**Kick-off: digital video microscope for bench inspection**

Board repair and incoming-inspection benches want to look at solder joints and small parts on a screen, not through eyepieces. We will build a complete digital video microscope with its own stand, camera and screen, 3,000 a year.

**Seeing.** A full-HD picture on a screen of at least 10 inches, with an HDMI outlet and stills saved to a USB stick. The field must go from 15 mm wide to 3.5 mm, in focus throughout. Leave 80 mm free under the lens for tools. Users must reach the middle of a 240 mm board and inspect work up to 120 mm tall.

**Focusing.** From either side, left or right hand, over at least 40 mm, at 25 to 40 mm a turn. It must stay where it is set, with 1.3 times the head's weight in hand. Raising the head should take no more than 0.5 N m. Somebody will force a knob against its stop: allow 3 N m.

**On the bench.** Footprint within 360 x 320 mm in the working position, knobs included. A shelf limits the height to 700 mm at the highest setting. One person carries it, so 12 kg at most. Users swing the head aside and leave it at any angle; a 12 N push at the top of the screen must not tip the stand in any position. Workshops are dusty, and dust on the sensor shows in the picture.

**Fits.** The camera takes C-mount lenses (1 inch, 32 threads per inch, 17.526 mm from flange to sensor). The stand also takes the 50 mm lens barrels that customers own. Power comes from their 12 V, 2 A adapters with a 5.5 x 2.1 mm plug.

**Making.** We are an instrument maker with a machining and assembly shop. We don't make lens glass or display panels, and our plastic moulds must open straight, without side cores.

The designer's answer:

**What can tip it**

The worst case is easy to picture: head raised as far as it goes, swung right back over the rear edge, and somebody pushes the screen backwards. To reach the middle of a 240 mm board I need 120 mm free behind the lens axis, so the head has a long lever whichever way it points. I put the lens axis 156 mm from the upright's axis. The upright's 45 mm socket then leaves 133.5 mm.

Swinging aside settles the upright. A square column with one long dovetail and rack would give height and focus in one, but it can't swing. A round pillar does both, with a clamped housing for rough height and a short rack for focus.

The screen could sit on top of the camera. At the highest setting the camera's lid is about 536 mm above the bench, and a 176 mm monitor on it reaches 712 mm, over the shelf limit. So the monitor hangs in front of the camera on a bent bracket, and its top reaches 630 mm.

Now the base. I estimate the head at 2.1 kg, 136 mm from the pillar, and the pillar with its fittings at 0.9 kg. The pillar stands 104 mm behind the base's middle. An aluminium casting with ribs, stretched to the full 360 x 320 mm, weighs about 4 kg. With the head right back, the whole stand's centre is then 66 mm inside the feet's edge, and it tips at 7.0 kg x 9.81 x 66 mm / 630 mm = 7.2 N. That fails. A solid aluminium slab of that size comes to 11.7 N, still just short, and takes all the bench I'm allowed. Iron gives the weight in 324 x 264 mm. Solid iron of that outline would be 11.7 kg and put the product near 15 kg, so I keep the front solid, where weight balances the swung head, and rib the rear under a 5 mm deck. The base comes to 7.9 kg with its centre 25 mm ahead of the middle.

Head right back: (-25 x 7.9 + 104 x 0.9 + 240 x 2.1) / 10.9 = 37 mm behind the middle. The feet's outer edge is at 123.7 mm, which leaves 87 mm. 10.9 kg x 9.81 x 87 / 630 = 14.8 N.

**Holding a head that wants to sink**

The pillar is 32 mm steel tube, ground and chromed, threaded into an aluminium socket. An M8 knob at the housing's back presses a brass pad on it. A hand's 1.5 N m gives about 1.5 / (0.2 x 0.008) = 940 N, and friction on both sides of the pillar (0.15) holds about 280 N against a 21 N head.

Once that knob is slack, the clamp no longer holds the head, and the lens could strike the work or somebody's fingers. So an aluminium collar with its own M6 hand screw, of brass to spare the chrome, sits on the pillar below the housing. It is pushed up against the housing and locked before the clamp is slackened. Finger and thumb give about 0.2 N m, so the screw presses with 0.2 / (0.2 x 0.006) = 167 N and the collar holds 2 x 0.15 x 167 = 50 N. The rack and the slide hang down there, but the rack's teeth stay 33.8 mm from the pillar's axis and the screw ends within 31 mm, so they clear at every angle of the head.

For focus, a leadscrew fine enough to hold itself moves only a few millimetres a turn. A rack and pinion gives the speed: module 0.6 and 18 teeth make a 10.8 mm pitch circle and 33.9 mm a turn. But it runs back under load, so it needs a brake. On each end of the pinion shaft a nut and disc spring press the knob's hub on a nylon washer with 75 N. Two washers at a 6.3 mm mean radius and friction of 0.2 give 0.19 N m. The moving part, about 1.8 kg, pulls with 17.6 N x 5.4 mm = 0.095 N m. That is twice the weight's torque, and the user pays for it when raising.

The arm runs on a 60 degree dovetail with a brass gib, set by three screws placed clear of the knob. Two screws in slots stop the travel, 20 mm down and 30 mm up. The slide is 90 mm long and reaches 20 mm below the 60 mm housing and 10 mm above it in mid-setting, so that 50 mm still overlap at either end of the travel.

**Changing the field without losing focus**

A fixed lens with digital zoom would crop 15 mm to 3.5 mm and leave about 450 of 1,920 pixels. One moving lens group changes the magnification but shifts the image. So two groups move together: a ring, turned through two windows in the lens body, carries a barrel with two spiral slots. Pins in those slots also run in the straight slots of a fixed guide tube. Over 240 degrees one group moves 23 mm and the other 32 mm the opposite way. The carriers are brass, 20 mm long in a 20 mm bore, with an air groove so that they don't pump in the tube's closed ends.

The scale reads 0.7 to 4.5, and a reducing lens brings that to 0.30 to 1.94 on the sensor. A 1/2.8 inch sensor is about 5.6 mm wide, so the field runs from 18.6 to 2.9 mm. The work lies 97 mm under the lens.

The camera's C-mount adapter slides on a spigot, propped by a threaded ring that moves it 2.5 mm each way. This sets the image sharp over the whole zoom range and lets the screen turn towards the user. A brass-tipped screw locks both. Behind the mount sit a bonded infrared filter and a foam ring, 3 mm thick and squeezed to 2.35 mm, which shut the sensor off from the case's vents.

Customers' lenses have no such ring to set them. The 1 mm filter moves their focus back by 1 x (1 - 1/1.5) = 0.33 mm, and floor, spacers and sensor can stray about 0.25 mm together. So shims go under the sensor board's four spacers, chosen for each camera with a reference lens.

**Making 3,000 a year**

The base is sand cast, with 2.5 degrees of draft in the pockets and 3 mm of stock on the seats underneath. The rear feet need solid corners, and the thin deck can't feed them, so each gets its own riser. Arm and housing are die-cast in A380, with draft and 0.4 mm of stock on the bores and the housing's slide; the fits are machined and masked from the powder coat. Lens tubes, rings and cells are turned from 6061, bores and seats in one chucking where possible, and anodised. The pinion is 42CrMo4 and the rack C45. The first is hobbed, the second milled.

Knobs, bezel and monitor shell are ABS, with draft and no undercuts, because the moulds open straight. The camera case is a sawn 6063 extrusion with a rib that takes the processor's heat. Its floor and lid are laser-cut sheet, and the lid has openings for the power, HDMI and two USB sockets, one for a mouse and one for the stick. I buy six cemented doublets, the 11.6 inch panel and its driver, feet, springs, shims and screws.

**Putting it together**

Feet, socket, pillar, cap and collar go on the base. Rack and slide are screwed to the arm, which runs into the housing; then come gib, stops, shaft, sleeves, brakes and knobs, and the unit is clamped on the pillar. In the lens, the carriers enter the guide tube first, then the barrel goes over it and the pins are screwed in through the slots. The monitor is closed before it goes on the camera case, its ribbon fed through a grommet; boards, floor and lid follow. The sensor's shims are chosen on the floor, before it closes the case. The lens drops into the arm's ring, the camera goes on top, and the screws that lock lens and zoom come last.

**Check against the brief**

- Field and focus through the zoom: 18.6 to 2.9 mm by calculation; to be tested.
- Free height under the lens: 97 mm by calculation, met.
- Reach: met, 133.5 mm. Tall work: met, 141 mm.
- Screen: met, 11.6 inches and 1,920 x 1,080 pixels. Full-HD picture, HDMI outlet and stills on a USB stick: the lid has the openings, but the boards are still bare in the model. Sensor, processor, sockets and software have to be settled first; to be tested.
- Focus: met, 50 mm of travel, 33.9 mm a turn, a knob on each side.
- Holding: twice the weight by calculation; the friction is to be tested. So is its loss as the nylon wears and creeps, because the disc springs are pressed only 0.8 - 0.7 = 0.1 mm.
- Raising torque: not shown yet. 0.47 N m at worst is too near the 0.5 N m allowed, since it rests on estimates. The slide's friction under the overhanging head has to be worked out, and the torque is to be measured; if it is over, the slide must be longer. I estimate 0.35 to 0.45 N m in mid-travel. With a slide no longer than the housing it would be 0.45 to 0.6 N m at the top, where only 30 mm of dovetail would overlap. Weight and brake take 0.285 N m of that and the rest shrinks as the overlap grows, so 50 mm gives 0.285 + 0.315 x 30/50 = 0.47 N m.
- 3 N m on a knob: to be tested. The pinion's teeth see about 375 MPa, which the alloy steel bears if it is ordered quenched and tempered (yield 900 MPa); the flat in the brass hub is the weaker place, and the pressure on it must be worked out before release.
- Footprint: met, 324 x 291 mm with the clamp knob. Height: met, 630 mm. Mass: met, 11.0 kg, or 11.0 + 0.8 = 11.8 kg of the 12 allowed if the base is cast a tenth too heavy.
- Tipping: met, 14.8 N at the worst angle and height, or 13.5 N reckoned to the feet's centres.
- C-mount: met by calculation. The filter's 0.33 mm and the stray of 0.25 mm either way call for 0.08 to 0.58 mm of shims; the set runs from 0.1 to 0.6 mm in steps of 0.05 mm, which leaves the sensor at most 0.025 mm off. The foam ring, squeezed by 0.65 mm with 0.3 mm shims, stays squeezed by 0.65 - 0.3 = 0.35 mm with the thickest, 0.6 mm. Customers' lenses are to be tested.
- 50 mm barrels: met at nominal size, the ring is bored 50.03 mm. That leaves 0.03 mm of play, so customers must be asked for their barrels' tolerance before the bore is fixed.
- Supply: 9 W / 12 V = 0.75 A by calculation, within the adapter's 2 A; the fit of the plug is to be tested.
- Dust: to be tested.

One weakness remains that no target covers. The collar catches the head only if it is locked first, and the instructions must say so. To lower the head, the user locks the collar at the new height and carries the head down to it by hand. Dropped from higher up, the head could push the collar on and the lens could still reach the work or a finger. This stays open: the housing needs a sprung pad whose friction on the pillar exceeds the head's 21 N while the knob is slack.

The model that follows shows the collar at the bottom of the pillar, on the socket, and 0.3 mm shims.

design.py (build123d, millimetres) builds the pieces and their assembly, and ends with product, the parts list, where each made piece names the folder of its shop programs. Its other words: bodies: what moves as one, the first standing still; joins: how the copies of a body hold; joints: a tree, each at 0 in the pose drawn; after: joints that move first; holds_by: the pair that keeps a setting, or hand, or load; lifts_off: kept on by its weight, or free to be pulled out; stops: copies that meet at the end of a range; couples: gears, screws, belts and cables; followers: pushed along until they touch; cables: drawn only; order: each copy with the way it comes from, and how far; show: about six seconds of the product at work; comes_out: pulls right out; pushed: stays until it is moved on; yearly: how many are made in a year; spec: the ratings, loads, sizes and flows of such a product; turn: leaves its place by turning. Part 1 of 3:

FILE: design.py
"""Digital video microscope: monitor and camera on a zoom lens, in a focus arm on a pillar stand."""
from collections import namedtuple
from math import acos, copysign, cos, degrees, pi, radians, sin, sqrt, tan

from build123d import *


DRAFT, CORE_DRAFT, STOCK = 1, 1.25, 0.4  # outside, on cores, and left for machining
COARSE = {2: 0.4, 3: 0.5, 4: 0.7, 5: 0.8, 6: 1, 8: 1.25}  # thread pitches
RELIEF = 2  # width of the groove behind a thread
UP = (Align.CENTER, Align.CENTER, Align.MIN)
X, Y, Z = Vector(1, 0, 0), Vector(0, 1, 0), Vector(0, 0, 1)

# Base and pillar
BASE_W, BASE_D, BASE_R, BEVEL_W, BEVEL_H = 324, 264, 12, 6.5, 5
BASE_LOW, BASE_TOP = 7, 26
BASE_WALL, RIB, PILLAR_PAD, BASE_DRAFT, BASE_STOCK = 5, 4, 10, 2.5, 3
RIBS_X, RIB_Y = (-92, -28, 28, 92), 72
SOLID_Y, RAMP = -25, 14  # the front of the base is solid iron, to balance the head when it is swung back; a ramp thins it to the deck
FOOT_D, FOOT_H, FOOT_SEAT, FOOT_INSET = 20, 10, 2.8, 16
FOOT_SEAT_D = FOOT_D + 2  # spot faces that level the feet
FEET = [(i * (BASE_W / 2 - FOOT_INSET), j * (BASE_D / 2 - FOOT_INSET), FOOT_H) for i in (-1, 1) for j in (-1, 1)]
PILLAR_Y, PILLAR_D, PILLAR_L = 104, 32, 282
PILLAR_FIT, PILLAR_BORE, PILLAR_THREAD, PILLAR_STUB = PILLAR_D - 0.06, 24, 30, 17
CAP_H, CAP_TOP_D, CAP_THREAD, CAP_STUB, CAP_BORE, CAP_ROOF = 12, 29, 26, 8, 20, 3
SOCKET_D, SOCKET_H, SOCKET_SEAT = 45, 24, 18
SOCKET_HOLES = [(18.75 * sin(radians(a)), -18.75 * cos(radians(a)), 0) for a in (0, 120, 240)]
SEAT_DEPTH, SEAT_D, WASHER_SEAT_D, WASHER_T = 1, SOCKET_D + 0.5, 10, 0.8  # spot faces, masked from the paint and greased, for the socket and its washers
SOCKET_Z, WASHER_Z = BASE_TOP - SEAT_DEPTH, BASE_TOP - PILLAR_PAD + BASE_STOCK
END_TAP, SOCKET_TAP, RACK_TAP, CASE_TAP = 9, 11, 5, 9.5  # depths of blind threads
CATCH_Z, CATCH_H, CATCH_THREAD, CATCH_SHANK, CATCH_HEAD_D, CATCH_HEAD = SOCKET_Z + SOCKET_H, 20, 6, 8, 16, 6  # the collar that catches the head; the hanging rack swings past its screw

# Focus unit: y from the pillar's axis, z from the housing's underside
HOUSING_Z, HOUSING_W, HOUSING_H, HOUSING_WALL = 195, 45, 60, 3.5
PINION_Y, PINION_Z = -29, 35
MODULE, TEETH, PRESSURE_ANGLE, BACKLASH, PINION_W = 0.6, 18, 20, 0.06, 10
PITCH_R, RACK_PITCH = MODULE * TEETH / 2, MODULE * pi
RACK_W, RACK_H, RACK_SCREWS = 8, 10, (15, 45)
RACK_Y = PINION_Y - PITCH_R + MODULE - RACK_H
RACK_GAPS = [PINION_Z + k * RACK_PITCH for k in range(-18, 13)]
SLIDE_W, SLIDE_ROOT, SLIDE_T, DOVETAIL, SLIDE_PLAY = 33, 25, 8, 60, 0.02
FLARE = 1 / tan(radians(DOVETAIL))
SEAM_Y, SEAM_GAP = RACK_Y - SLIDE_T, 0.3
SLIDE_X, SLIDE_SCREWS, SLIDE_SINK, RACK_SINK = 9, (7, 50), 4.8, 3.5
SLIDE_LOW, SLIDE_TOP = -20, HOUSING_H + 10  # longer than the housing, so that 50 overlap at either end of the travel
FOCUS_DOWN, FOCUS_UP = 20, 30
STOP_Z, STOP_OUT, STOP_SLOT, STOP_DEPTH = 25, 2.1, 3.6, 2.5
STOP_ENDS = (STOP_Z - FOCUS_DOWN - 1.5, STOP_Z + FOCUS_UP + 1.5)
GIB_W, GIB_T, GIB_L, GIB_SCREWS, GIB_DIMPLE = 7, 2, 58, (6, 16, 54), 0.4  # the key passes the knob to each screw
GIB_Y, GIB_RUN = SEAM_Y + SLIDE_T / 2, GIB_T / sin(radians(DOVETAIL))
GIB_X = -(SLIDE_ROOT + SLIDE_T * FLARE + GIB_RUN + SLIDE_PLAY) / 2
GIB_TIP_X, GIB_DIMPLE_D, GIB_OUTWARD = GIB_X - GIB_RUN / 2 + GIB_DIMPLE, 3.1, Vector(1, 0, 0).rotate(Axis.Z, DOVETAIL)
WAY_RIGHT, WAY_LEFT = SLIDE_ROOT / 2 + SLIDE_PLAY, -SLIDE_ROOT / 2 - GIB_RUN - 0.3  # the dovetail's flanks at the seam
WAY_FLOOR = RACK_Y + SLIDE_PLAY
SHAFT_D, SHAFT_STEP, SHAFT_END, SHAFT_THREAD, SHAFT_FLAT, FLAT_L = 8, 35, 46, 6, 3.1, 10
SLEEVE_D, SLEEVE_L, SLEEVE_FLANGE, SLEEVE_T, SPOT_FACE = 13, 6, 18, 2, 20
NYLON_T, HUB_D, HUB_L = 1.6, 17, 11
HUB_X, DISC_GAP = HOUSING_W / 2 + SLEEVE_T + NYLON_T, 0.7  # the brake: each nut sets a disc spring to 75 N, which presses the knob's hub on its friction washer
KNOB_X, KNOB_D, KNOB_TOP_D, KNOB_H, KNOB_WALL, KNOB_FLUTES = 25.5, 48, 41, 24.5, 2.5, 6
KNOB_CAP_D, KNOB_CAP_T = 36, 1.5
KNOB_WELL, CAP_PLUG, CAP_BARB, PRY_W, PRY_UNDER = 16, 5, 0.5, 6, 0.8  # a notch lets a blade under the cap
KNOB_HUB_Z = HUB_X - KNOB_X
CLAMP_Z, CLAMP_D, CLAMP_RIM, CLAMP_NECK, CLAMP_RIBS = 26, 50, 12, 8, 24
BOSS_Y, BOSS_D, BOSS_TAP, BOSS_DRILL = 32, 15, 11.5, 13.5
PAD_D, PAD_T, PAD_NOSE_D, PAD_NOSE = 6.7, 5, 5, 3  # its head keeps the pad from falling into the pillar's bore
STUD_POINT, STUD_SHANK, STUD_HEAD_D = 1.5, 14, 10
STUD_HEAD_L = CLAMP_NECK + CLAMP_RIM - KNOB_WALL

# Arm: from the lens axis and the top face
REACH, RING_D, RING_H, LENS_D = 156, 64, 11, 50  # the ring takes a standard 50 mm lens body
ARM_BACK, ARM_WALL = REACH + SEAM_Y, 4
WEB_TOP, WEB_FOOT, WEB_R = 42, 92, 10
OPENING_W, OPENING_L, OPENING_Y = 32, 52, 68
THUMB_D, THUMB_THREAD, THUMB_SHANK, THUMB_HEAD = 7.5, 5, 9, 19
RING_SCREWS = ((X, 4), (-X, 4), (-Y, THUMB_THREAD))  # two nylon tips guide the lens, and the thumbscrew locks it

# Zoom lens: z from the underside of its collar
LENS_TURN = 38
BODY_LOW, BODY_TOP, BODY_UPPER_D, BODY_BORE, BODY_STEP = -71, 42, 49, 40, -61.5
COLLAR_D, COLLAR_H, BEAD_Z = 57, 7, -65.5
WINDOW_W, WINDOW_H, WINDOW_Z, WINDOW_R = 43, 21, -34.5, 3.5
WINDOW_CLEAR, LAND_R, LAND_Y = 37, 3, sqrt(LENS_D**2 - WINDOW_W**2) / 2  # each side of a window ends in a flat land, blunt to the fingers
MARK_W, MARK_L, MARK_DEPTH = 1, 3.5, 0.3
LOCK_Z, LOCK_D, LOCK_THREAD, LOCK_SHANK, LOCK_HEAD = -47, 6.5, 4, 10, 4
ZOOM_D, ZOOM_TOP, KNURL_LOW, KNURL_TOP = 38, -24.5, -44, -29
ZOOM_LOW, ZOOM_SCREW_Z, CAM_DIMPLE, LUG_H, ZOOM_STOP_Z = -53.5, -42, 1, 4, -52
CELL_D, CELL_LOW = 38, -81
CELL_THREAD, CELL_TOP, RETAINER_THREAD, RETAINER_H, CELL_CLEAR = 35, BODY_STEP - 0.5, 27, 2.5, 23
NECK_D, NECK_Z = 31, 47.5
TUBE_THREAD, SPIGOT_D, SPIGOT_LOW, TUBE_TOP, TUBE_CLEAR = 27, 25, 62, 85, 18.5
PLUG_THREAD, PLUG_LOW, PLUG_LID = 42, 30, 2
NUT_D, NUT_LOW, NUT_H = 42, 48.5, 8
NUT_RECESS, PARFOCAL = 2, 2.5  # the ring lifts or lowers the adapter this far, which slides and swivels on the spigot
ADAPTER_D, ADAPTER_LOW, ADAPTER_TOP, ADAPTER_LINE = 41, 65, 91, 87.5
ADAPTER_ROOF, ADAPTER_SCREW, ADAPTER_SCREW_Z = 88, 5, 76  # a set screw at the back locks the camera's height and direction
C_MOUNT, C_PITCH, C_LENGTH, FLANGE_FOCAL = 25.4, 25.4 / 32, 4, 17.526  # C-mount, 1"-32 UN
GUIDE_D, GUIDE_BORE, GUIDE_TOP, GUIDE_FLANGE = 24, 20, 36, 5  # it stands on the body's step, and the camera tube centres its top
KEY_Z, KEY_R = BODY_STEP + GUIDE_FLANGE / 2, 16.8  # a screw through the body keys the flange, which times the cam to its stop and mark
CAM_D, CAM_BORE, BUSH_FLANGE, BUSH_L, WAVE_H = 32, 27, 1.2, 2.5, 1.5  # a wave washer takes up the end play
CAM_LOW, CAM_TOP = BODY_STEP + GUIDE_FLANGE + BUSH_FLANGE, PLUG_LOW - WAVE_H - BUSH_FLANGE
CAM_R, BALL_D, PIN_D, PIN_THREAD_L, PIN_CROWN, PIN_PLAY = (CAM_D + CAM_BORE) / 4, 4, 3, 3.6, 1, 0.08
INDEX_W, INDEX_DEPTH = 3, 1.5  # notches in the barrel's end, by which the fixture indexes it
CARRIER_D, CARRIER_L, CARRIER_CLEAR, SKIRT_BORE = GUIDE_BORE - 0.05, 20, 11, 16
VENT_W, VENT_DEPTH = 3, 0.7  # a groove along each carrier, kept free of grease, lets the air past it in the guide's closed ends
VARIATOR_LOW, SKIRT_TOP, COMPENSATOR_LOW, PIN_Z = -12.5, -4, -4.5, 1.5  # from the carrier's lens
APERTURE_D, APERTURE_LOW, APERTURE_TOP = 7, -2.5, -1.5  # the stop under the compensator gives NA 0.016 to 0.069
PIN_SHOULDER, PIN_RELIEF, DRIVER_SLOT, NOTCH_W, NOTCH_DEPTH = CARRIER_D / 2 - CAM_R, 1.1, 1, 1.5, 0.8

# Cemented achromats: diameter, focal length, radii of the flint's back and the crown's face (minus: hollow), middle thickness, the crown's cemented radius, the flint's thickness
Glass = namedtuple("Glass", "d f back face t seam flint glasses", defaults=["N-BK7 and SF5"])
OBJECTIVE, FRONT = Glass(25, 100, 175.59, 54.3, 6.6, 47.2, 2.2), Glass(25, 75, 156.09, 38.55, 7.8, 35.99, 2.2)
VARIATOR, COMPENSATOR = Glass(12, -20, -32.2, -17.93, 3.8, -10, 2.6, "N-BAF10 and N-SF6"), Glass(12, 40, 37, 30, 5.2, 15.7, 1.3)
REAR, REDUCER = Glass(20, -50, 100, -17.35, 5, -65, 3.4), Glass(20, 50, 122.02, 24.62, 7.1, 24.04, 1.8)
OBJECTIVE_Z, REAR_Z, VARIATOR_Z, COMPENSATOR_Z = CELL_LOW + 1, 37, -1.85, -0.65  # lower vertices
FRONT_Z = OBJECTIVE_Z + OBJECTIVE.t + 1
FRONT_FOCUS = FRONT_Z + FRONT.t + 70.4  # the work lies 97 under the objective cell
REDUCER_Z = ADAPTER_TOP + FLANGE_FOCAL - 42.9 - REDUCER.t  # the image on the sensor is 0.43 x the scale's power
POWERS, POWER_STEP, POSE = (0.7, 0.9, 1.2, 1.5, 1.9, 2.4, 3, 3.7, 4.5), 30, 3  # the scale, degrees a tick, the tick at the mark
ZOOM_TURNS = [(i - POSE) * POWER_STEP for i in range(len(POWERS))]
LUG_AT, LUG_HALF = 270 - (ZOOM_TURNS[0] + ZOOM_TURNS[-1]) / 2, 180 - (ZOOM_TURNS[-1] - ZOOM_TURNS[0]) / 2  # the lug that meets the stop screw
LUG_APEX = Vector(1.5 / sin(radians(LUG_HALF)), 0).rotate(Axis.Z, LUG_AT)
LUG_FLANKS = [Vector(1, 0).rotate(Axis.Z, LUG_AT + side * LUG_HALF) for side in (-1, 1)]
CAM_OVERRUN = 1.15  # the slots run on past the stops, so the pins never bear a hand's force
TICKS = [Vector(0, MARK_DEPTH - (ZOOM_D + MARK_W) / 2, ZOOM_TOP).rotate(Axis.Z, -turn) for turn in ZOOM_TURNS]

# Camera: z from the C-mount's flange face
CAMERA_TURN = -7
FLANGE_D, FLANGE_NECK, FLANGE_TAP, FLANGE_SINK, FILTER_D, FILTER_T = 50, 3, 4.5, 3.2, 18, 1
FLANGE_HOLES = [(20 * sin(radians(a)), 20 * cos(radians(a))) for a in (0, 120, 240)]
CASE_W, CASE_R, FLOOR_T = 65, 8, 4
CASE_D, CASE_H, CASE_WALL, CASE_CORNER, LID_T = 78, 82, 3, 10, 2
HOOD_D, GASKET_T, GASKET_GAP = 22, 3, 2.35  # a hood and a foam ring keep dust and light from the vents off the sensor
CASE_Y = (CASE_D - CASE_W) / 2
CASE_HOLES = [(i * (CASE_W / 2 - 5.5), CASE_Y + j * (CASE_D / 2 - 5.5)) for i in (-1, 1) for j in (-1, 1)]
PCB_T, SENSOR_PCB, SPACER_L, DIE_HEIGHT = 1.6, 38, 5, 1.5
SHIM_T = 0.3  # makes up for the filter; chosen for each camera, 0.1 to 0.6
SENSOR_HOLES = [(x, y) for x in (-15.5, 15.5) for y in (-15.5, 15.5)]
SENSOR_PCB_Z = FLANGE_FOCAL + DIE_HEIGHT + SHIM_T
CASE_Z = SENSOR_PCB_Z - SPACER_L - SHIM_T
FLOOR_Z, LID_Z = CASE_Z - FLOOR_T, CASE_Z + CASE_H
MAIN_W, MAIN_H, STANDOFF_L = 68, 66, 10
MAIN_X, MAIN_Z = -CASE_W / 2 + CASE_WALL + STANDOFF_L, LID_Z - 0.3 - MAIN_H / 2
MAIN_HOLES = [(x, y) for x in (-22, 22) for y in (-28.5, 11)]
SINK_W, SINK_GAP, THERMAL_T = 20, 2.5, 3  # a T rib of the case takes the processor's heat through a soft pad behind the board
# Ports in the lid: place along the main board, height above it, width, height
PORTS = {"power": (-26.5, 5.7, 10.5, 12.5), "switch": (-14.5, 2.3, 7, 4), "HDMI": (1.5, 3.3, 17, 8.5), "USB": (21, 8.1, 16, 17.5)}
DISPLAY_PLUG, SENSOR_PLUG, SENSOR_SOCKET = (-21, -7), (2, -22), (0, 15)  # on the boards
BRACKET_T, BRACKET_R, BRACKET_WEB, BRACKET_W, BRACKET_H, BRACKET_CORNER, BRACKET_OUT = 2, 2, 52, 170, 150, 6, 16
BRACKET_Z, BRACKET_UP = 68, 39  # the cable's height
BRACKET_WEB_HOLES = [(x, z) for x in (-15, 15) for z in (-28, 20)]
BRACKET_EAR_HOLES = [(x, z + BRACKET_UP) for x in (-77, 77) for z in (-66, 66)]
CABLE_HOLE, GROMMET_BORE, GROMMET_D, GROMMET_LIP, GROMMET_CLEAR = 16, 12, 20, 2, 22  # for a 22-way ribbon, 11.5 wide and without plugs

# Monitor: from the middle of its back, z toward the viewer
MONITOR_W, MONITOR_H, MONITOR_T, MONITOR_R, MONITOR_WALL, MONITOR_Z = 282, 176, 14, 4.5, 2, 103
SCREEN_W, SCREEN_H, SCREEN_Y = 257.5, 145.5, 5
LCD_W, LCD_H, LCD_T, LCD_Y, LCD_PLAY = 264, 154, 3, 4, 0.5
FOAM_L, FOAM_W, FOAM_T, FOAM_SQUEEZE, RIB_TOP = 260, 4, 3, 1, 5
FOAM_YS = [LCD_Y + side * (LCD_H / 2 - 3) for side in (-1, 1)]
LCD_Z, MOUNT_Y = MONITOR_T - MONITOR_WALL - LCD_T, BRACKET_Z - MONITOR_Z
SHELL_HOLES = [(i * (MONITOR_W / 2 - 4), y) for i in (-1, 1) for y in (-78, 0, 78)] + [(x, j * (MONITOR_H / 2 - 4)) for x in (-45, 45) for j in (-1, 1)]
DRIVER_X, DRIVER_W, DRIVER_H, DRIVER_T, DRIVER_Z, VENTS_X = 85, 64, 44, 1, 5.5, 103
DRIVER_HOLES = [(x, y) for x in (-28, 28) for y in (-18, 18)]


def turned(*corners):
    """A round body from the corners of its half section: (diameter, z) or (diameter, z, chamfer)."""
    with BuildPart() as body:
        with BuildSketch(Plane.XZ) as section:
            Polygon(*[(d / 2, z) for d, z, *_ in corners], align=None)
            for d, z, *edge in corners:
                if edge:
                    chamfer(section.vertices().sort_by_distance((d / 2, z, 0))[0], edge[0])
        revolve(axis=Axis.Z)
    return body.part


def groove(inner, outer, z, width=RELIEF):
    add(turned((inner, z), (outer, z), (outer, z + width), (inner, z + width)), mode=Mode.SUBTRACT)


def toward(at, way):
    return Plane(at, z_dir=way).location


def hole(at, way, d, depth):
    with Locations(toward(at, way)):
        Cylinder(d / 2, depth, align=UP, mode=Mode.SUBTRACT)


def blind_thread(at, way, d, depth):
    """A tapped hole, drilled three pitches deeper than its thread."""
    hole(at, way, d, depth)
    hole(at, way, round(d - COARSE[d], 1), depth + 3 * COARSE[d])


def sag(radius, d):
    return radius - copysign(sqrt(radius**2 - d**2 / 4), radius) if radius else 0


def zoom_groups(power):
    """Heights of variator and compensator that give this power and keep the image in its plane."""
    s, k = sqrt(power / sqrt(POWERS[0] * POWERS[-1])), sqrt(-VARIATOR.f / COMPENSATOR.f)
    share = (s + k) / (k + 1 / s)  # the variator's part of the magnification
    variator = FRONT_FOCUS + VARIATOR.f * (1 + 1 / share)
    return variator, variator + VARIATOR.f * (1 + share) + COMPENSATOR.f * (1 + share / s**2)


def cam_point(path, tick, side):
    """Where the slot lies at the next tick to one side, seen square on to this tick."""
    run = abs(side) * (CAM_OVERRUN if tick + side in (0, len(path) - 1) else 1)
    return -side * run * CAM_R * sin(radians(POWER_STEP)), path[tick] + run * (path[tick + side] - path[tick]) + PIN_Z


GROUP_PATHS = list(zip(*map(zoom_groups, POWERS)))
# Each cam is milled in four indexed views, for ball-headed pins
CAM_VIEWS = {180 - ZOOM_TURNS[i]: [[cam_point(path, i, side) for side in (-1, 0, 1)] for path in GROUP_PATHS] for i in (1, 3, 5, 7)}
GUIDE_SLOTS = [(min(path) + PIN_Z - 1, max(path) + PIN_Z + 1) for path in GROUP_PATHS]
SPACER_LOW, SPACER_TOP = OBJECTIVE_Z + OBJECTIVE.t - sag(OBJECTIVE.face, CELL_CLEAR), FRONT_Z + sag(FRONT.face, CELL_CLEAR)
RETAINER_Z = FRONT_Z + FRONT.t - sag(FRONT.back, CELL_CLEAR)


# Stand

def base_outside():
    with BuildPart() as base:
        with BuildSketch(Plane.XY.offset(BASE_TOP)):
            RectangleRounded(BASE_W, BASE_D, BASE_R)
        extrude(amount=BASE_LOW - BASE_TOP, taper=DRAFT)
        chamfer(base.edges().group_by(Axis.Z)[-1], BEVEL_W, BEVEL_H, reference=base.faces().sort_by(Axis.Z)[-1])
        fillet(base.edges().group_by(Axis.Z)[-1], 2)
    return base.part

def base_casting():
    """Its underside is."""
    ceiling, back = BASE_TOP - BASE_WALL, BASE_D / 2 - BASE_WALL
    with BuildSketch(Plane.XY.offset(BASE_LOW)) as cells:
        with Locations((0, back)):
            Rectangle(BASE_W - 2 * BASE_WALL, back - SOLID_Y, align=(Align.CENTER, Align.MAX))
        with Locations([(x, 0) for x in RIBS_X]):
            Rectangle(RIB, BASE_D, mode=Mode.SUBTRACT)
        with Locations((0, RIB_Y)):
            Rectangle(BASE_W, RIB, mode=Mode.SUBTRACT)
        with Locations([(x, y) for x, y, _ in FEET]):  # solid corners carry the feet
            Rectangle(2 * FOOT_INSET, 2 * FOOT_INSET, mode=Mode.SUBTRACT)
        fillet(cells.vertices(), BASE_R - BASE_WALL)
    pockets = []
    for cell in cells.sketch.faces():
        top = BASE_TOP - PILLAR_PAD if cell.is_inside((0, PILLAR_Y, BASE_LOW)) else ceiling
        with BuildPart() as pocket:
            extrude(cell, top - BASE_LOW, taper=BASE_DRAFT)
            split(bisect_by=Plane((0, SOLID_Y, FOOT_H), z_dir=Z.rotate(Axis.X, RAMP)), keep=Keep.BOTTOM)
            fillet(pocket.faces().filter_by(lambda face: face.normal_at().Z > 0.9).edges(), 3)
        pockets.append(pocket.part)
    with BuildPart() as base:
        add(base_outside())
        add(pockets, mode=Mode.SUBTRACT)
    return base.part


def make_base():
    with BuildPart() as base:
        add(base_casting())
        for at in FEET:
            hole(at, -Z, FOOT_SEAT_D, FOOT_H)
            blind_thread(at, Z, 4, END_TAP)
        hole((0, PILLAR_Y, BASE_TOP), -Z, SEAT_D, SEAT_DEPTH)
        for x, y, _ in SOCKET_HOLES:
            hole((x, y + PILLAR_Y, BASE_TOP), -Z, 4.5, PILLAR_PAD)
            hole((x, y + PILLAR_Y, WASHER_Z), -Z, WASHER_SEAT_D, BASE_STOCK)
    return base.part


def socket_blank():
    fit = PILLAR_D + 0.05
    return turned((PILLAR_THREAD, 0), (SOCKET_D, 0, 0.3), (SOCKET_D, SOCKET_H, 1), (fit, SOCKET_H, 0.3), (fit, SOCKET_SEAT), (PILLAR_THREAD, SOCKET_SEAT))


def make_pillar_socket():
    with BuildPart() as socket:
        add(socket_blank())
        for at in SOCKET_HOLES:
            blind_thread(at, Z, 4, SOCKET_TAP)
    return socket.part


def make_pillar(d=PILLAR_FIT):
    step, edge = PILLAR_L - CAP_STUB - 3, 0.2 + (d - PILLAR_FIT) / 2
    with BuildPart() as pillar:
        add(turned((PILLAR_BORE, 0), (PILLAR_THREAD, 0, 1), (PILLAR_THREAD, PILLAR_STUB), (d, PILLAR_STUB, edge), (d, PILLAR_L, edge),
                   (CAP_THREAD, PILLAR_L), (CAP_THREAD, step), (PILLAR_BORE, step)))
        groove(PILLAR_THREAD - 2, PILLAR_D, PILLAR_STUB - 3, 3)
        groove(0, CAP_THREAD + 0.4, step)
    return pillar.part

def make_pillar_cap():
    with BuildPart() as cap:
        add(turned((0, CAP_H - CAP_ROOF), (CAP_BORE, CAP_H - CAP_ROOF), (CAP_BORE, -CAP_STUB), (CAP_THREAD, -CAP_STUB, 0.7), (CAP_THREAD, 0), (PILLAR_D - 0.1, 0, 0.2),
                   (PILLAR_D - 0.1, 1), (CAP_TOP_D, CAP_H, 0.8), (0, CAP_H)))
        groove(CAP_THREAD - 1.5, PILLAR_D, -RELIEF)
    return cap.part


def make_pillar_collar():
    fit = PILLAR_D + 0.04
    with BuildPart() as collar:
        add(turned((fit, 0, 0.3), (SOCKET_D, 0, 0.5), (SOCKET_D, CATCH_H, 0.5), (fit, CATCH_H, 0.3)))
        hole((0, 0, CATCH_H / 2), X, CATCH_THREAD, SOCKET_D)
    return collar.part


def make_collar_screw():
    return thumbscrew(CATCH_THREAD, CATCH_SHANK, CATCH_HEAD_D, CATCH_HEAD)


# Focus unit

def housing_outside():
    with BuildPart() as housing:
        with BuildSketch(Plane.XY.offset(HOUSING_H)):
            Circle(HOUSING_W / 2)
            Rectangle(HOUSING_W, STOCK - SEAM_Y - SEAM_GAP, align=(Align.CENTER, Align.MAX))
        extrude(amount=-HOUSING_H, taper=-DRAFT)
        fillet(housing.edges().group_by(Axis.Z)[-1].sort_by(Axis.Y)[1:], 1)
        with Locations(Plane((0, BOSS_Y, CLAMP_Z), z_dir=-Y)):  # boss for the clamp
            Cone(BOSS_D / 2, BOSS_D / 2 + 0.5, BOSS_Y - PILLAR_D / 2, align=UP)
    return housing.part


def dovetail_way(inset):
    """The housing's dovetail in plan, with room for the gib on the left."""
    front, floor, side = SEAM_Y - 4, WAY_FLOOR - inset, inset / sin(radians(DOVETAIL))
    Polygon(*[(x + way * ((y - SEAM_Y) * FLARE - side), y) for x, way, y in ((WAY_LEFT, -1, front), (WAY_RIGHT, 1, front), (WAY_RIGHT, 1, floor), (WAY_LEFT, -1, floor))], align=None)


def clamp_core():
    return turned((0, 0), (6.2, 0), (4.6, BOSS_Y - PILLAR_D / 2 + 2), (0, BOSS_Y - PILLAR_D / 2 + 2)).moved(toward((0, BOSS_Y, CLAMP_Z), -Y))


def housing_casting():
    with BuildPart() as housing:
        add(housing_outside())
        with BuildSketch() as way:
            dovetail_way(STOCK)
            fillet(way.vertices().group_by(Axis.Y)[-1], 2.2)
        extrude(amount=HOUSING_H, taper=CORE_DRAFT, mode=Mode.SUBTRACT)
        with BuildSketch():
            Circle(PILLAR_D / 2 - STOCK)
            with Locations((0, RACK_Y + RACK_H / 2 - 0.5)):
                RectangleRounded(RACK_W + 4.4, RACK_H + 7, 2.2)
        extrude(amount=HOUSING_H, taper=CORE_DRAFT, mode=Mode.SUBTRACT)
        with BuildPart(mode=Mode.SUBTRACT) as chamber:
            with BuildSketch() as plan:
                with Locations((0, RACK_Y + HOUSING_WALL)):
                    Rectangle(HOUSING_W - 6.5, 40, align=(Align.CENTER, Align.MIN))
                Circle(PILLAR_D / 2 + 3.5, mode=Mode.SUBTRACT)
                fillet(plan.vertices(), 2.4)
                SlotOverall(HOUSING_W - 6.5, 22)  # relieves the bore at its sides
            extrude(amount=HOUSING_H - HOUSING_WALL, taper=CORE_DRAFT)
            fillet(chamber.edges().group_by(Axis.Z)[-1], 0.9)
        add(clamp_core(), mode=Mode.SUBTRACT)
    return housing.part


def make_focus_housing():
    with BuildPart() as housing:
        add(housing_casting())
        split(bisect_by=Plane((0, SEAM_Y + SEAM_GAP, 0), z_dir=Y))
        with BuildSketch():
            dovetail_way(0)
            Circle(PILLAR_D / 2 + 0.02)
        extrude(amount=HOUSING_H, mode=Mode.SUBTRACT)
        with BuildSketch(Plane.XZ.offset(-WAY_FLOOR)):  # the travel stops run in these slots
            with Locations([(x, sum(STOP_ENDS) / 2) for x in (-SLIDE_X, SLIDE_X)]):
                SlotOverall(STOP_ENDS[1] - STOP_ENDS[0], STOP_SLOT, rotation=90)
        extrude(amount=-STOP_DEPTH, mode=Mode.SUBTRACT)
        for way in (X, -X):
            hole((0, PINION_Y, PINION_Z), way, SLEEVE_D, HOUSING_W)
            hole(way * HOUSING_W / 2 + (0, PINION_Y, PINION_Z), way, SPOT_FACE, 2)
        for z in GIB_SCREWS:
            hole((GIB_X, GIB_Y, z), -X, 3, 10)
        hole((0, BOSS_Y, CLAMP_Z), -Y, 8, BOSS_TAP)
        with Locations(toward((0, BOSS_Y, CLAMP_Z), -Y)):
            add(turned((0, 0), (PAD_D + 0.1, 0), (PAD_D + 0.1, BOSS_DRILL), (PAD_NOSE_D + 0.2, BOSS_DRILL + 0.5), (PAD_NOSE_D + 0.2, BOSS_Y), (0, BOSS_Y)), mode=Mode.SUBTRACT)
    return housing.part


def arm_underside():
    """The room under the ring and the sloping webs."""
    with BuildPart() as room:
        with BuildSketch(Plane.YZ) as side:
            Polygon((-RING_D * 2, -RING_H), (-RING_D * 2, -HOUSING_H), (WEB_FOOT, -HOUSING_H), (WEB_TOP, -RING_H), align=None)
            fillet(side.vertices().sort_by_distance((WEB_TOP, -RING_H, 0))[0], WEB_R)
        extrude(amount=RING_D * 2, both=True)
    return room.part


def arm_outside():
    with BuildPart() as arm:
        with BuildSketch() as plan:
            Circle(RING_D / 2)
            Rectangle(HOUSING_W, ARM_BACK + STOCK, align=(Align.CENTER, Align.MIN))
            fillet(plan.vertices().filter_by_position(Axis.Y, 1, RING_D / 2), 8)
        extrude(amount=-HOUSING_H, taper=-DRAFT)
        fillet(arm.edges().group_by(Axis.Z)[-1].sort_by(Axis.Y)[:-1], 1)
    return arm.part


def arm_casting():
    with BuildPart() as arm:
        add(arm_outside())
        add(arm_underside(), mode=Mode.SUBTRACT)
        with BuildPart(mode=Mode.SUBTRACT) as pocket:
            with BuildSketch(Plane.XY.offset(-HOUSING_H)) as plan:
                Rectangle(HOUSING_W - 6, ARM_BACK - 5, align=(Align.CENTER, Align.MIN))
                Circle(RING_D / 2 - 2.5, mode=Mode.SUBTRACT)
                fillet(plan.vertices(), 3.5)
            extrude(amount=HOUSING_H - ARM_WALL, taper=CORE_DRAFT)
            fillet(pocket.edges().group_by(Axis.Z)[-1], 1.5)
        with BuildSketch(Plane.XY.offset(-RING_H)):
            Circle(LENS_D / 2 - STOCK)
            with Locations((0, OPENING_Y)):
                RectangleRounded(OPENING_W + 1, OPENING_L + 1, 5)
        extrude(amount=RING_H, taper=3, mode=Mode.SUBTRACT)
    return arm.part


def make_arm():
    with BuildPart() as arm:
        add(arm_casting())
        split(bisect_by=Plane((0, ARM_BACK, 0), z_dir=-Y))
        hole((0, 0, 0), -Z, LENS_D + 0.03, RING_H)
        for way, d in RING_SCREWS:
            hole((0, 0, -RING_H / 2), way, d, RING_D)
        for x in (-SLIDE_X, SLIDE_X):  # for the slide's screws, and to reach the stops
            for z, d in ((SLIDE_SCREWS[0], 4), (SLIDE_SCREWS[1], 4), (STOP_Z, 3.4)):
                hole((x, ARM_BACK, z - HOUSING_H), -Y, d, 7)
    return arm.part


def make_dovetail_slide():
    """."""
    with BuildPart() as slide:
        with BuildSketch(Plane.XY.offset(SLIDE_LOW)):
            Trapezoid(SLIDE_ROOT + 2 * SLIDE_T * FLARE, SLIDE_T, DOVETAIL, rotation=180, align=(Align.CENTER, Align.MAX))
            Rectangle(SLIDE_W, 2 * SLIDE_T, mode=Mode.INTERSECT)
        extrude(amount=SLIDE_TOP - SLIDE_LOW)
        for x in (-SLIDE_X, SLIDE_X):
            hole((x, 0, STOP_Z), Y, 3, SLIDE_T)
            for z in SLIDE_SCREWS:
                hole((x, 0, z), Y, 4.5, SLIDE_T)
                hole((x, SLIDE_T, z), -Y, 8, SLIDE_SINK)
        for z in RACK_SCREWS:
            hole((0, 0, z), Y, 3.4, SLIDE_T)
            hole((0, 0, z), Y, 6, RACK_SINK)
    return slide.part


def make_gib():
    """A brass strip on the left flank, hung on the tips of its screws."""
    with BuildPart() as gib:
        Box(GIB_W, GIB_T, GIB_L)
        for z in GIB_SCREWS:
            hole(GIB_OUTWARD * (GIB_RUN / 2 - GIB_DIMPLE) + (0, 0, z - HOUSING_H / 2), GIB_OUTWARD, GIB_DIMPLE_D, 3)
    return gib.part


def make_rack():
    """."""
    half, slope = (RACK_PITCH / 2 + BACKLASH) / 2, tan(radians(PRESSURE_ANGLE))
    with BuildPart() as rack:
        Box(RACK_W, RACK_H, HOUSING_H, align=(Align.CENTER, Align.MIN, Align.MIN))
        with BuildSketch(Plane.YZ):
            with Locations([(RACK_H - MODULE, z) for z in RACK_GAPS]):
                Polygon(*[(h * MODULE, side * (half + h * MODULE * slope)) for h, side in ((-1.25, -1), (1, -1), (1, 1), (-1.25, 1))], align=None)
        extrude(amount=RACK_W, both=True, mode=Mode.SUBTRACT)
        for z in RACK_SCREWS:
            blind_thread((0, 0, z), Y, 3, RACK_TAP)
    return rack.part


def pinion_blank():
    d, tip, core = SHAFT_D - 0.04, 2 * (PITCH_R + MODULE), SHAFT_THREAD - 1.4
    with BuildPart() as blank:
        add(turned((0, 0), (tip, 0), (tip, PINION_W / 2), (d, PINION_W / 2), (d, SHAFT_STEP, 0.3), (SHAFT_THREAD, SHAFT_STEP), (SHAFT_THREAD, SHAFT_END, 0.6), (0, SHAFT_END)))
        groove(core, SHAFT_D, SHAFT_STEP, 1.5)
        mirror(about=Plane.XY)
    return blank.part


def make_pinion_shaft():
    """."""
    base, root, tip = PITCH_R * cos(radians(PRESSURE_ANGLE)), PITCH_R - 1.25 * MODULE, PITCH_R + MODULE + 0.1
    involute = lambda r: tan(acos(min(1, base / r))) - acos(min(1, base / r))
    flank = lambda r, side: Vector(r, 0).rotate(Axis.Z, side * degrees((RACK_PITCH / 2 + BACKLASH) / 2 / PITCH_R + involute(r) - involute(PITCH_R)))
    with BuildSketch() as gap:
        with BuildLine():
            for side in (-1, 1):
                ThreePointArc(flank(base, side), flank(PITCH_R + 0.1, side), flank(tip, side))
            Polyline(flank(base, -1), flank(root, -1), flank(root, 1), flank(base, 1))
            Line(flank(tip, -1), flank(tip, 1))
        make_face()
    with BuildPart() as shaft:
        add(pinion_blank())
        with BuildSketch():
            with PolarLocations(0, TEETH, start_angle=180 / TEETH):
                add(gap.sketch)
        extrude(amount=PINION_W / 2, both=True, mode=Mode.SUBTRACT)
        for way in (Z, -Z):
            with Locations(way * (SHAFT_STEP - FLAT_L / 2) + X * (SHAFT_FLAT + 1)):
                Box(2, SHAFT_D, FLAT_L, mode=Mode.SUBTRACT)
    return shaft.part


def make_bearing_sleeve():
    """."""
    seat = SLEEVE_D - 0.04
    return turned((SHAFT_D, -SLEEVE_L, 0.2), (seat, -SLEEVE_L, 0.4), (seat, 0), (SLEEVE_FLANGE, 0, 0.2), (SLEEVE_FLANGE, SLEEVE_T, 0.2), (SHAFT_D, SLEEVE_T, 0.2))


def hub_blank(bore=0):
    return turned((bore, 0), (HUB_D, 0), (HUB_D, HUB_L), (bore, HUB_L))


def hub_bore():
    with BuildSketch() as bore:
        Circle(SHAFT_D / 2)
        split(bisect_by=Plane.YZ.offset(SHAFT_FLAT + 0.04), keep=Keep.BOTTOM)
    return bore.face()


def make_knob_hub():
    """Knurled into the knob; it slides on the shaft's flat."""
    with BuildPart() as hub:
        add(hub_blank())
        extrude(hub_bore(), HUB_L, dir=Z, mode=Mode.SUBTRACT)
    return hub.part


def focus_knob_outside():
    deck, seat, lean = KNOB_H - KNOB_CAP_T, KNOB_HUB_Z + HUB_L, (KNOB_D - KNOB_TOP_D) / 2 / KNOB_H
    flute = Plane((KNOB_D / 2 - 1.3, 0, 0), x_dir=Y, z_dir=(1, 0, lean))
    with BuildPart() as knob:
        add(turned((0, 0), (KNOB_D, 0), (KNOB_D, 1.5), (KNOB_TOP_D, KNOB_H, 0.6), (KNOB_CAP_D + 0.3, KNOB_H), (KNOB_CAP_D + 0.2, deck), (KNOB_WELL + 0.1, deck), (KNOB_WELL - 0.1, seat), (0, seat)))
        for turn in range(0, 360, 360 // KNOB_FLUTES):
            with BuildSketch(Plane(Rot(0, 0, turn + 30) * flute.location)):
                Polygon((-4.5, 5), (4.5, 5), (5, KNOB_H + 2), (-5, KNOB_H + 2), align=None)
            extrude(amount=3, mode=Mode.SUBTRACT)
        with BuildSketch(Plane((-KNOB_TOP_D / 2, 0, deck - PRY_UNDER))):
            Rectangle(8, PRY_W)
        extrude(amount=KNOB_CAP_T + PRY_UNDER, taper=-3, mode=Mode.SUBTRACT)
    return knob.part


def make_focus_knob():
    ceiling, boss = KNOB_H - KNOB_CAP_T - KNOB_WALL, HUB_D + 2 * KNOB_WALL
    with BuildPart() as knob:
        add(focus_knob_outside())
        add(turned((0, 0), (KNOB_D - 6, 0), (KNOB_TOP_D - 5, ceiling, 1), (boss + 0.5, ceiling, 1), (boss, KNOB_HUB_Z), (0, KNOB_HUB_Z)), mode=Mode.SUBTRACT)
        add(Pos(0, 0, KNOB_HUB_Z) * hub_blank(), mode=Mode.SUBTRACT)
    return knob.part


def make_knob_cap():
    """It is soft, and prised out to reach the brake's nut; a barb on its plug grips the knob's well."""
    plug, bore, barb = KNOB_WELL - 0.1, KNOB_WELL - 3, 2 - CAP_PLUG
    return turned((0, 0), (bore, 0), (bore + 0.2, -CAP_PLUG), (plug - 0.2, -CAP_PLUG), (KNOB_WELL + CAP_BARB, barb), (plug, barb + 0.4), (KNOB_WELL, 0),
                  (KNOB_CAP_D, 0), (KNOB_CAP_D - 0.1, KNOB_CAP_T, 0.3), (0, KNOB_CAP_T))


def make_clamp_stud():
    """."""
    end = STUD_SHANK + STUD_HEAD_L
    with BuildPart() as stud:
        add(turned((0, 0), (6, 0, 0.3), (6, STUD_POINT), (8, STUD_POINT, 0.8), (8, STUD_SHANK), (STUD_HEAD_D, STUD_SHANK), (STUD_HEAD_D, end), (0, end)))
        groove(6.3, STUD_HEAD_D, STUD_SHANK - RELIEF)
    return stud.part


def clamp_knob_outside():
    with BuildPart() as knob:
        with BuildSketch(Plane.XY.offset(CLAMP_NECK)):
            Circle(CLAMP_D / 2)
        extrude(amount=CLAMP_RIM, taper=DRAFT)
        fillet(knob.edges().group_by(Axis.Z)[-1], 2)
        with PolarLocations(CLAMP_D / 2 + 0.7, CLAMP_RIBS, start_angle=180 / CLAMP_RIBS):
            with Locations((0, 0, CLAMP_NECK)):
                Cone(1.8, 2.05, CLAMP_RIM, align=UP, mode=Mode.SUBTRACT)
    return knob.part


def make_clamp_knob():
    with BuildPart() as knob:
        add(clamp_knob_outside())
        add(turned((0, CLAMP_NECK), (CLAMP_D - 6, CLAMP_NECK), (CLAMP_D - 6.6, STUD_HEAD_L, 1), (0, STUD_HEAD_L)), mode=Mode.SUBTRACT)
        Cone(STUD_HEAD_D / 2 + KNOB_WALL, STUD_HEAD_D / 2 + KNOB_WALL + 0.3, STUD_HEAD_L, align=UP)
        add(Pos(0, 0, -STUD_SHANK) * make_clamp_stud(), mode=Mode.SUBTRACT)
    return knob.part


def make_clamp_pad():
    """."""
    return turned((0, 0), (PAD_NOSE_D, 0, 0.2), (PAD_NOSE_D, PAD_NOSE), (PAD_D, PAD_NOSE, 0.2), (PAD_D, PAD_T), (0, PAD_T))


def thumbscrew(thread, shank, d, head):
    with BuildPart() as screw:
        add(turned((0, 0), (thread, 0, 0.5), (thread, shank), (d, shank, 0.4), (d, shank + head, 0.6), (0, shank + head)))
        groove(thread - 1.4 * COARSE[thread], d, shank - 1.5, 1.5)
    return screw.part


def make_lens_thumbscrew():
    return thumbscrew(THUMB_THREAD, THUMB_SHANK, THUMB_D, THUMB_HEAD)


# Zoom lens

def make_zoom_lock_screw():
    return thumbscrew(LOCK_THREAD, LOCK_SHANK, LOCK_D, LOCK_HEAD)


def lens_body_blank():
    fit, step = LENS_D - 0.05, PLUG_LOW - RELIEF - 1
    with BuildPart() as body:
        add(turned((CELL_THREAD, BODY_LOW), (fit, BODY_LOW, 1.8), (fit, 0), (COLLAR_D, 0, 0.3), (COLLAR_D, COLLAR_H, 0.5), (BODY_UPPER_D, COLLAR_H), (BODY_UPPER_D, BODY_TOP, 0.2),
                   (PLUG_THREAD, BODY_TOP), (PLUG_THREAD, step), (BODY_BORE, step), (BODY_BORE, BODY_STEP), (CELL_THREAD, BODY_STEP)))
        groove(0, PLUG_THREAD + 0.4, step)
        groove(LENS_D - 1.5, COLLAR_D, BEAD_Z)
    return body.part

def make_lens_body():
    with BuildPart() as body:
        add(lens_body_blank())
        with BuildSketch(Plane.XZ):
            with Locations((0, WINDOW_Z)):
                RectangleRounded(WINDOW_CLEAR, WINDOW_H, WINDOW_R)
        extrude(amount=LENS_D, both=True, mode=Mode.SUBTRACT)
        with BuildSketch(Plane.YZ):
            with Locations([(side * (LAND_Y + LENS_D / 2), WINDOW_Z) for side in (-1, 1)]):
                RectangleRounded(LENS_D, WINDOW_H, LAND_R)
        extrude(amount=LENS_D, both=True, mode=Mode.SUBTRACT)
        with BuildSketch(Plane.XZ.offset(LENS_D / 2 - MARK_DEPTH)):  # the mark that the scale is read against
            with Locations((0, WINDOW_Z + WINDOW_H / 2)):
                SlotOverall(2 * MARK_L, MARK_W, rotation=90)
        extrude(amount=1, mode=Mode.SUBTRACT)
        hole((0, 0, LOCK_Z), X, LOCK_THREAD, LENS_D)
        for z in (ZOOM_STOP_Z, KEY_Z):
            hole((0, 0, z), Y, 3, LENS_D)
    return body.part


def make_camera_tube():
    rear_seat, reducer_seat = REAR_Z + REAR.t - sag(REAR.face, REAR.d), REDUCER_Z + sag(REDUCER.face, TUBE_CLEAR)
    lid, spigot, ceiling = BODY_TOP + PLUG_LID, SPIGOT_D - 0.05, GUIDE_TOP + 0.5
    with BuildPart() as tube:
        add(turned((GUIDE_D, PLUG_LOW, 0.3), (PLUG_THREAD, PLUG_LOW, 0.7), (PLUG_THREAD, BODY_TOP), (BODY_UPPER_D, BODY_TOP, 0.2), (BODY_UPPER_D, lid, 0.5), (NECK_D, lid),
                   (NECK_D, NECK_Z, 0.3), (TUBE_THREAD, NECK_Z), (TUBE_THREAD, SPIGOT_LOW, 0.7), (spigot, SPIGOT_LOW), (spigot, TUBE_TOP, 0.5), (REDUCER.d + 0.1, TUBE_TOP, 0.3),
                   (REDUCER.d + 0.1, reducer_seat), (TUBE_CLEAR, reducer_seat), (TUBE_CLEAR, rear_seat), (REAR.d + 0.1, rear_seat), (REAR.d + 0.1, ceiling), (GUIDE_D, ceiling)))
        groove(PLUG_THREAD - 1.5, COLLAR_D, BODY_TOP - RELIEF)
        groove(TUBE_THREAD - 1.5, COLLAR_D, NECK_Z)
    return tube.part


def make_lock_ring():
    top, step = NUT_LOW + NUT_H, NUT_LOW + NUT_RECESS
    return turned((NECK_D + 0.4, NUT_LOW), (NUT_D, NUT_LOW, 1), (NUT_D, top, 1), (NECK_D, top), (NECK_D, ADAPTER_LOW, 0.2), (TUBE_THREAD, ADAPTER_LOW), (TUBE_THREAD, step), (NECK_D + 0.4, step))


def adapter_blank():
    end = ADAPTER_TOP + C_LENGTH
    with BuildPart() as adapter:
        add(turned((SPIGOT_D, ADAPTER_LOW, 0.3), (ADAPTER_D, ADAPTER_LOW, 0.6), (ADAPTER_D, ADAPTER_TOP, 0.6), (C_MOUNT, ADAPTER_TOP), (C_MOUNT, end, 0.5),
                   (TUBE_CLEAR, end, 0.3), (TUBE_CLEAR, ADAPTER_ROOF), (SPIGOT_D, ADAPTER_ROOF)))
        groove(C_MOUNT - 1.2, ADAPTER_D, ADAPTER_TOP, 1.1)
        groove(ADAPTER_D - 0.8, COLLAR_D, ADAPTER_LINE, 0.7)
    return adapter.part


def make_c_mount_adapter():
    with BuildPart() as adapter:
        add(adapter_blank())
        hole((0, 0, ADAPTER_SCREW_Z), Y, ADAPTER_SCREW, ADAPTER_D)
    return adapter.part


def guide_tube_blank():
    d, flange, shoulder = GUIDE_D - 0.04, BODY_BORE - 0.05, BODY_STEP + GUIDE_FLANGE
    return turned((GUIDE_BORE, BODY_STEP, 0.3), (flange, BODY_STEP, 0.4), (flange, shoulder, 0.3), (d, shoulder), (d, GUIDE_TOP, 0.5), (GUIDE_BORE, GUIDE_TOP, 0.3))

def make_guide_tube():
    """."""
    with BuildPart() as tube:
        add(guide_tube_blank())
        with BuildSketch(Plane.XZ):
            for low, top in GUIDE_SLOTS:
                SlotCenterPoint((0, (low + top) / 2), (0, top), PIN_D + PIN_PLAY)
        extrude(amount=GUIDE_D, dir=Y, mode=Mode.SUBTRACT)
        hole((0, KEY_R, KEY_Z), Y, 3.1, BODY_BORE)
    return tube.part


def cam_barrel_blank():
    return turned((CAM_BORE, CAM_LOW, 0.3), (CAM_D - 0.04, CAM_LOW, 0.3), (CAM_D - 0.04, CAM_TOP, 0.3), (CAM_BORE, CAM_TOP, 0.3))


def make_cam_barrel():
    """."""
    with BuildPart() as barrel:
        add(cam_barrel_blank())
        for turn, slots in CAM_VIEWS.items():
            with BuildSketch(view := Plane.XZ.rotated((0, 0, turn))):
                for slot in slots:
                    for a, b in zip(slot, slot[1:]):
                        SlotCenterPoint((Vector(a) + Vector(b)) / 2, b, BALL_D + PIN_PLAY)
            extrude(amount=CAM_D, dir=view.z_dir, mode=Mode.SUBTRACT)
        with Locations((0, 0, CAM_TOP)), PolarLocations(0, 3):
            Box(INDEX_W, 2 * CAM_D, 2 * INDEX_DEPTH, mode=Mode.SUBTRACT)
        hole((0, CAM_D / 2 - CAM_DIMPLE, ZOOM_SCREW_Z), Y, 3.1, CAM_D)  # the zoom ring's screw keys into this
    return barrel.part


def make_end_bearing():
    """."""
    seat, run = CAM_BORE - 0.06, GUIDE_D + 0.06
    return turned((run, -BUSH_FLANGE), (CAM_D - 0.5, -BUSH_FLANGE), (CAM_D - 0.5, 0), (seat, 0), (seat, BUSH_L, 0.3), (run, BUSH_L, 0.2))


def zoom_ring_blank():
    return turned((CAM_D, ZOOM_LOW, 0.3), (ZOOM_D, ZOOM_LOW, 0.3), (ZOOM_D, ZOOM_TOP), (CAM_D, ZOOM_TOP, 0.3))


def make_zoom_ring():
    with BuildPart() as ring:
        add(zoom_ring_blank())
        for at in TICKS:
            hole(at, -Z, MARK_W, MARK_L)
        hole((0, 0, ZOOM_SCREW_Z), Y, 3, ZOOM_D)
        with BuildSketch(Plane.XY.offset(ZOOM_LOW)):  # the skirt is cut away but for the lug
            Circle(ZOOM_D)
            Polygon(LUG_APEX, *[LUG_APEX + flank * 2 * ZOOM_D for flank in LUG_FLANKS], align=None, mode=Mode.SUBTRACT)
        extrude(amount=LUG_H, mode=Mode.SUBTRACT)
    return ring.part


def carrier_blank(glass, seat, low, mouth, *web):
    """The lens drops onto its seat from above; web: the bore's corners from there down to its mouth."""
    top, bore = low + CARRIER_L, glass.d + 0.1
    return turned((mouth, low), (CARRIER_D, low, 0.3), (CARRIER_D, top, 0.3), (bore, top, 0.2), (bore, seat), (CARRIER_CLEAR, seat), *web)


def variator_blank():
    return carrier_blank(VARIATOR, VARIATOR_Z + sag(VARIATOR.back, VARIATOR.d), VARIATOR_LOW, SKIRT_BORE, (CARRIER_CLEAR, SKIRT_TOP), (SKIRT_BORE, SKIRT_TOP))


def compensator_blank():
    return carrier_blank(COMPENSATOR, COMPENSATOR_Z + sag(COMPENSATOR.face, CARRIER_CLEAR), COMPENSATOR_LOW, CARRIER_CLEAR,
                         (CARRIER_CLEAR, APERTURE_TOP), (APERTURE_D, APERTURE_TOP), (APERTURE_D, APERTURE_LOW), (CARRIER_CLEAR, APERTURE_LOW))


def carrier(blank):
    """."""
    with BuildPart() as cell:
        add(blank)
        hole((0, 0, PIN_Z), Y, 2, CARRIER_D)
        with Locations((0, -CARRIER_D / 2)):  # the air groove, opposite the pin
            Box(VENT_W, 2 * VENT_DEPTH, 2 * CARRIER_L, mode=Mode.SUBTRACT)
    return cell.part


def make_variator_carrier():
    return carrier(variator_blank())


def make_compensator_carrier():
    return carrier(compensator_blank())


def cam_pin_blank():
    tip = PIN_SHOULDER - PIN_THREAD_L
    with BuildPart() as pin:
        Sphere(BALL_D / 2)
        add(turned((0, tip), (2, tip, 0.3), (2, PIN_SHOULDER), (PIN_D, PIN_SHOULDER), (PIN_D, 0), (0, 0)))
        split(bisect_by=Plane.XY.offset(PIN_CROWN), keep=Keep.BOTTOM)
        groove(1.4, PIN_D, PIN_SHOULDER - PIN_RELIEF, PIN_RELIEF)
    return pin.part


def make_cam_pin():
    """From the middle of its ball."""
    with BuildPart() as pin:
        add(cam_pin_blank())
        with Locations((0, 0, PIN_CROWN)):
            Box(BALL_D, DRIVER_SLOT, 2 * NOTCH_DEPTH, mode=Mode.SUBTRACT)
    return pin.part


def make_objective_cell():
    seat, bore, step = OBJECTIVE_Z + sag(OBJECTIVE.back, CELL_CLEAR), OBJECTIVE.d + 0.1, RETAINER_Z - RELIEF
    with BuildPart() as cell:
        add(turned((CELL_CLEAR, CELL_LOW, 0.3), (CELL_D, CELL_LOW, 0.6), (CELL_D, BODY_LOW, 0.2), (CELL_THREAD, BODY_LOW), (CELL_THREAD, CELL_TOP, 0.7),
                   (RETAINER_THREAD, CELL_TOP), (RETAINER_THREAD, step), (bore, step), (bore, seat), (CELL_CLEAR, seat)))
        groove(CELL_THREAD - 1.5, CELL_D, BODY_LOW)
        groove(0, RETAINER_THREAD + 0.4, step, 1.5)
    return cell.part


def make_lens_spacer():
    """."""
    return turned((CELL_CLEAR, SPACER_LOW), (OBJECTIVE.d, SPACER_LOW), (OBJECTIVE.d, SPACER_TOP), (CELL_CLEAR, SPACER_TOP))


def retainer_blank():
    return turned((CELL_CLEAR, 0), (RETAINER_THREAD, 0, 0.5), (RETAINER_THREAD, RETAINER_H), (CELL_CLEAR, RETAINER_H))


def make_retainer():
    """."""
    with BuildPart() as ring:
        add(retainer_blank())
        with Locations((0, 0, RETAINER_H)):
            Box(RETAINER_THREAD, NOTCH_W, 2 * NOTCH_DEPTH, mode=Mode.SUBTRACT)  # notches for the spanner
    return ring.part


# Camera and monitor

def flange_blank():
    clear, seat, step, hood = FILTER_D - 2, FLOOR_Z - FILTER_T, FLANGE_TAP + 1.5, SENSOR_PCB_Z - GASKET_GAP
    with BuildPart() as flange:
        add(turned((C_MOUNT, 0), (NECK_D, 0, 0.3), (NECK_D, FLANGE_NECK), (FLANGE_D, FLANGE_NECK, 1), (FLANGE_D, FLOOR_Z, 0.3), (HOOD_D, FLOOR_Z), (HOOD_D, hood, 0.2),
                   (FILTER_D + 0.2, hood), (FILTER_D + 0.2, seat), (clear, seat), (clear, step), (C_MOUNT, step)))
        groove(0, C_MOUNT + 0.4, FLANGE_TAP, 1.5)
    return flange.part


def make_mount_flange():
    with BuildPart() as flange:
        add(flange_blank())
        for x, y in FLANGE_HOLES:
            hole((x, y, FLANGE_NECK), Z, 3.4, FLOOR_Z)
            hole((x, y, FLANGE_NECK), Z, 6, FLANGE_SINK)
    return flange.part
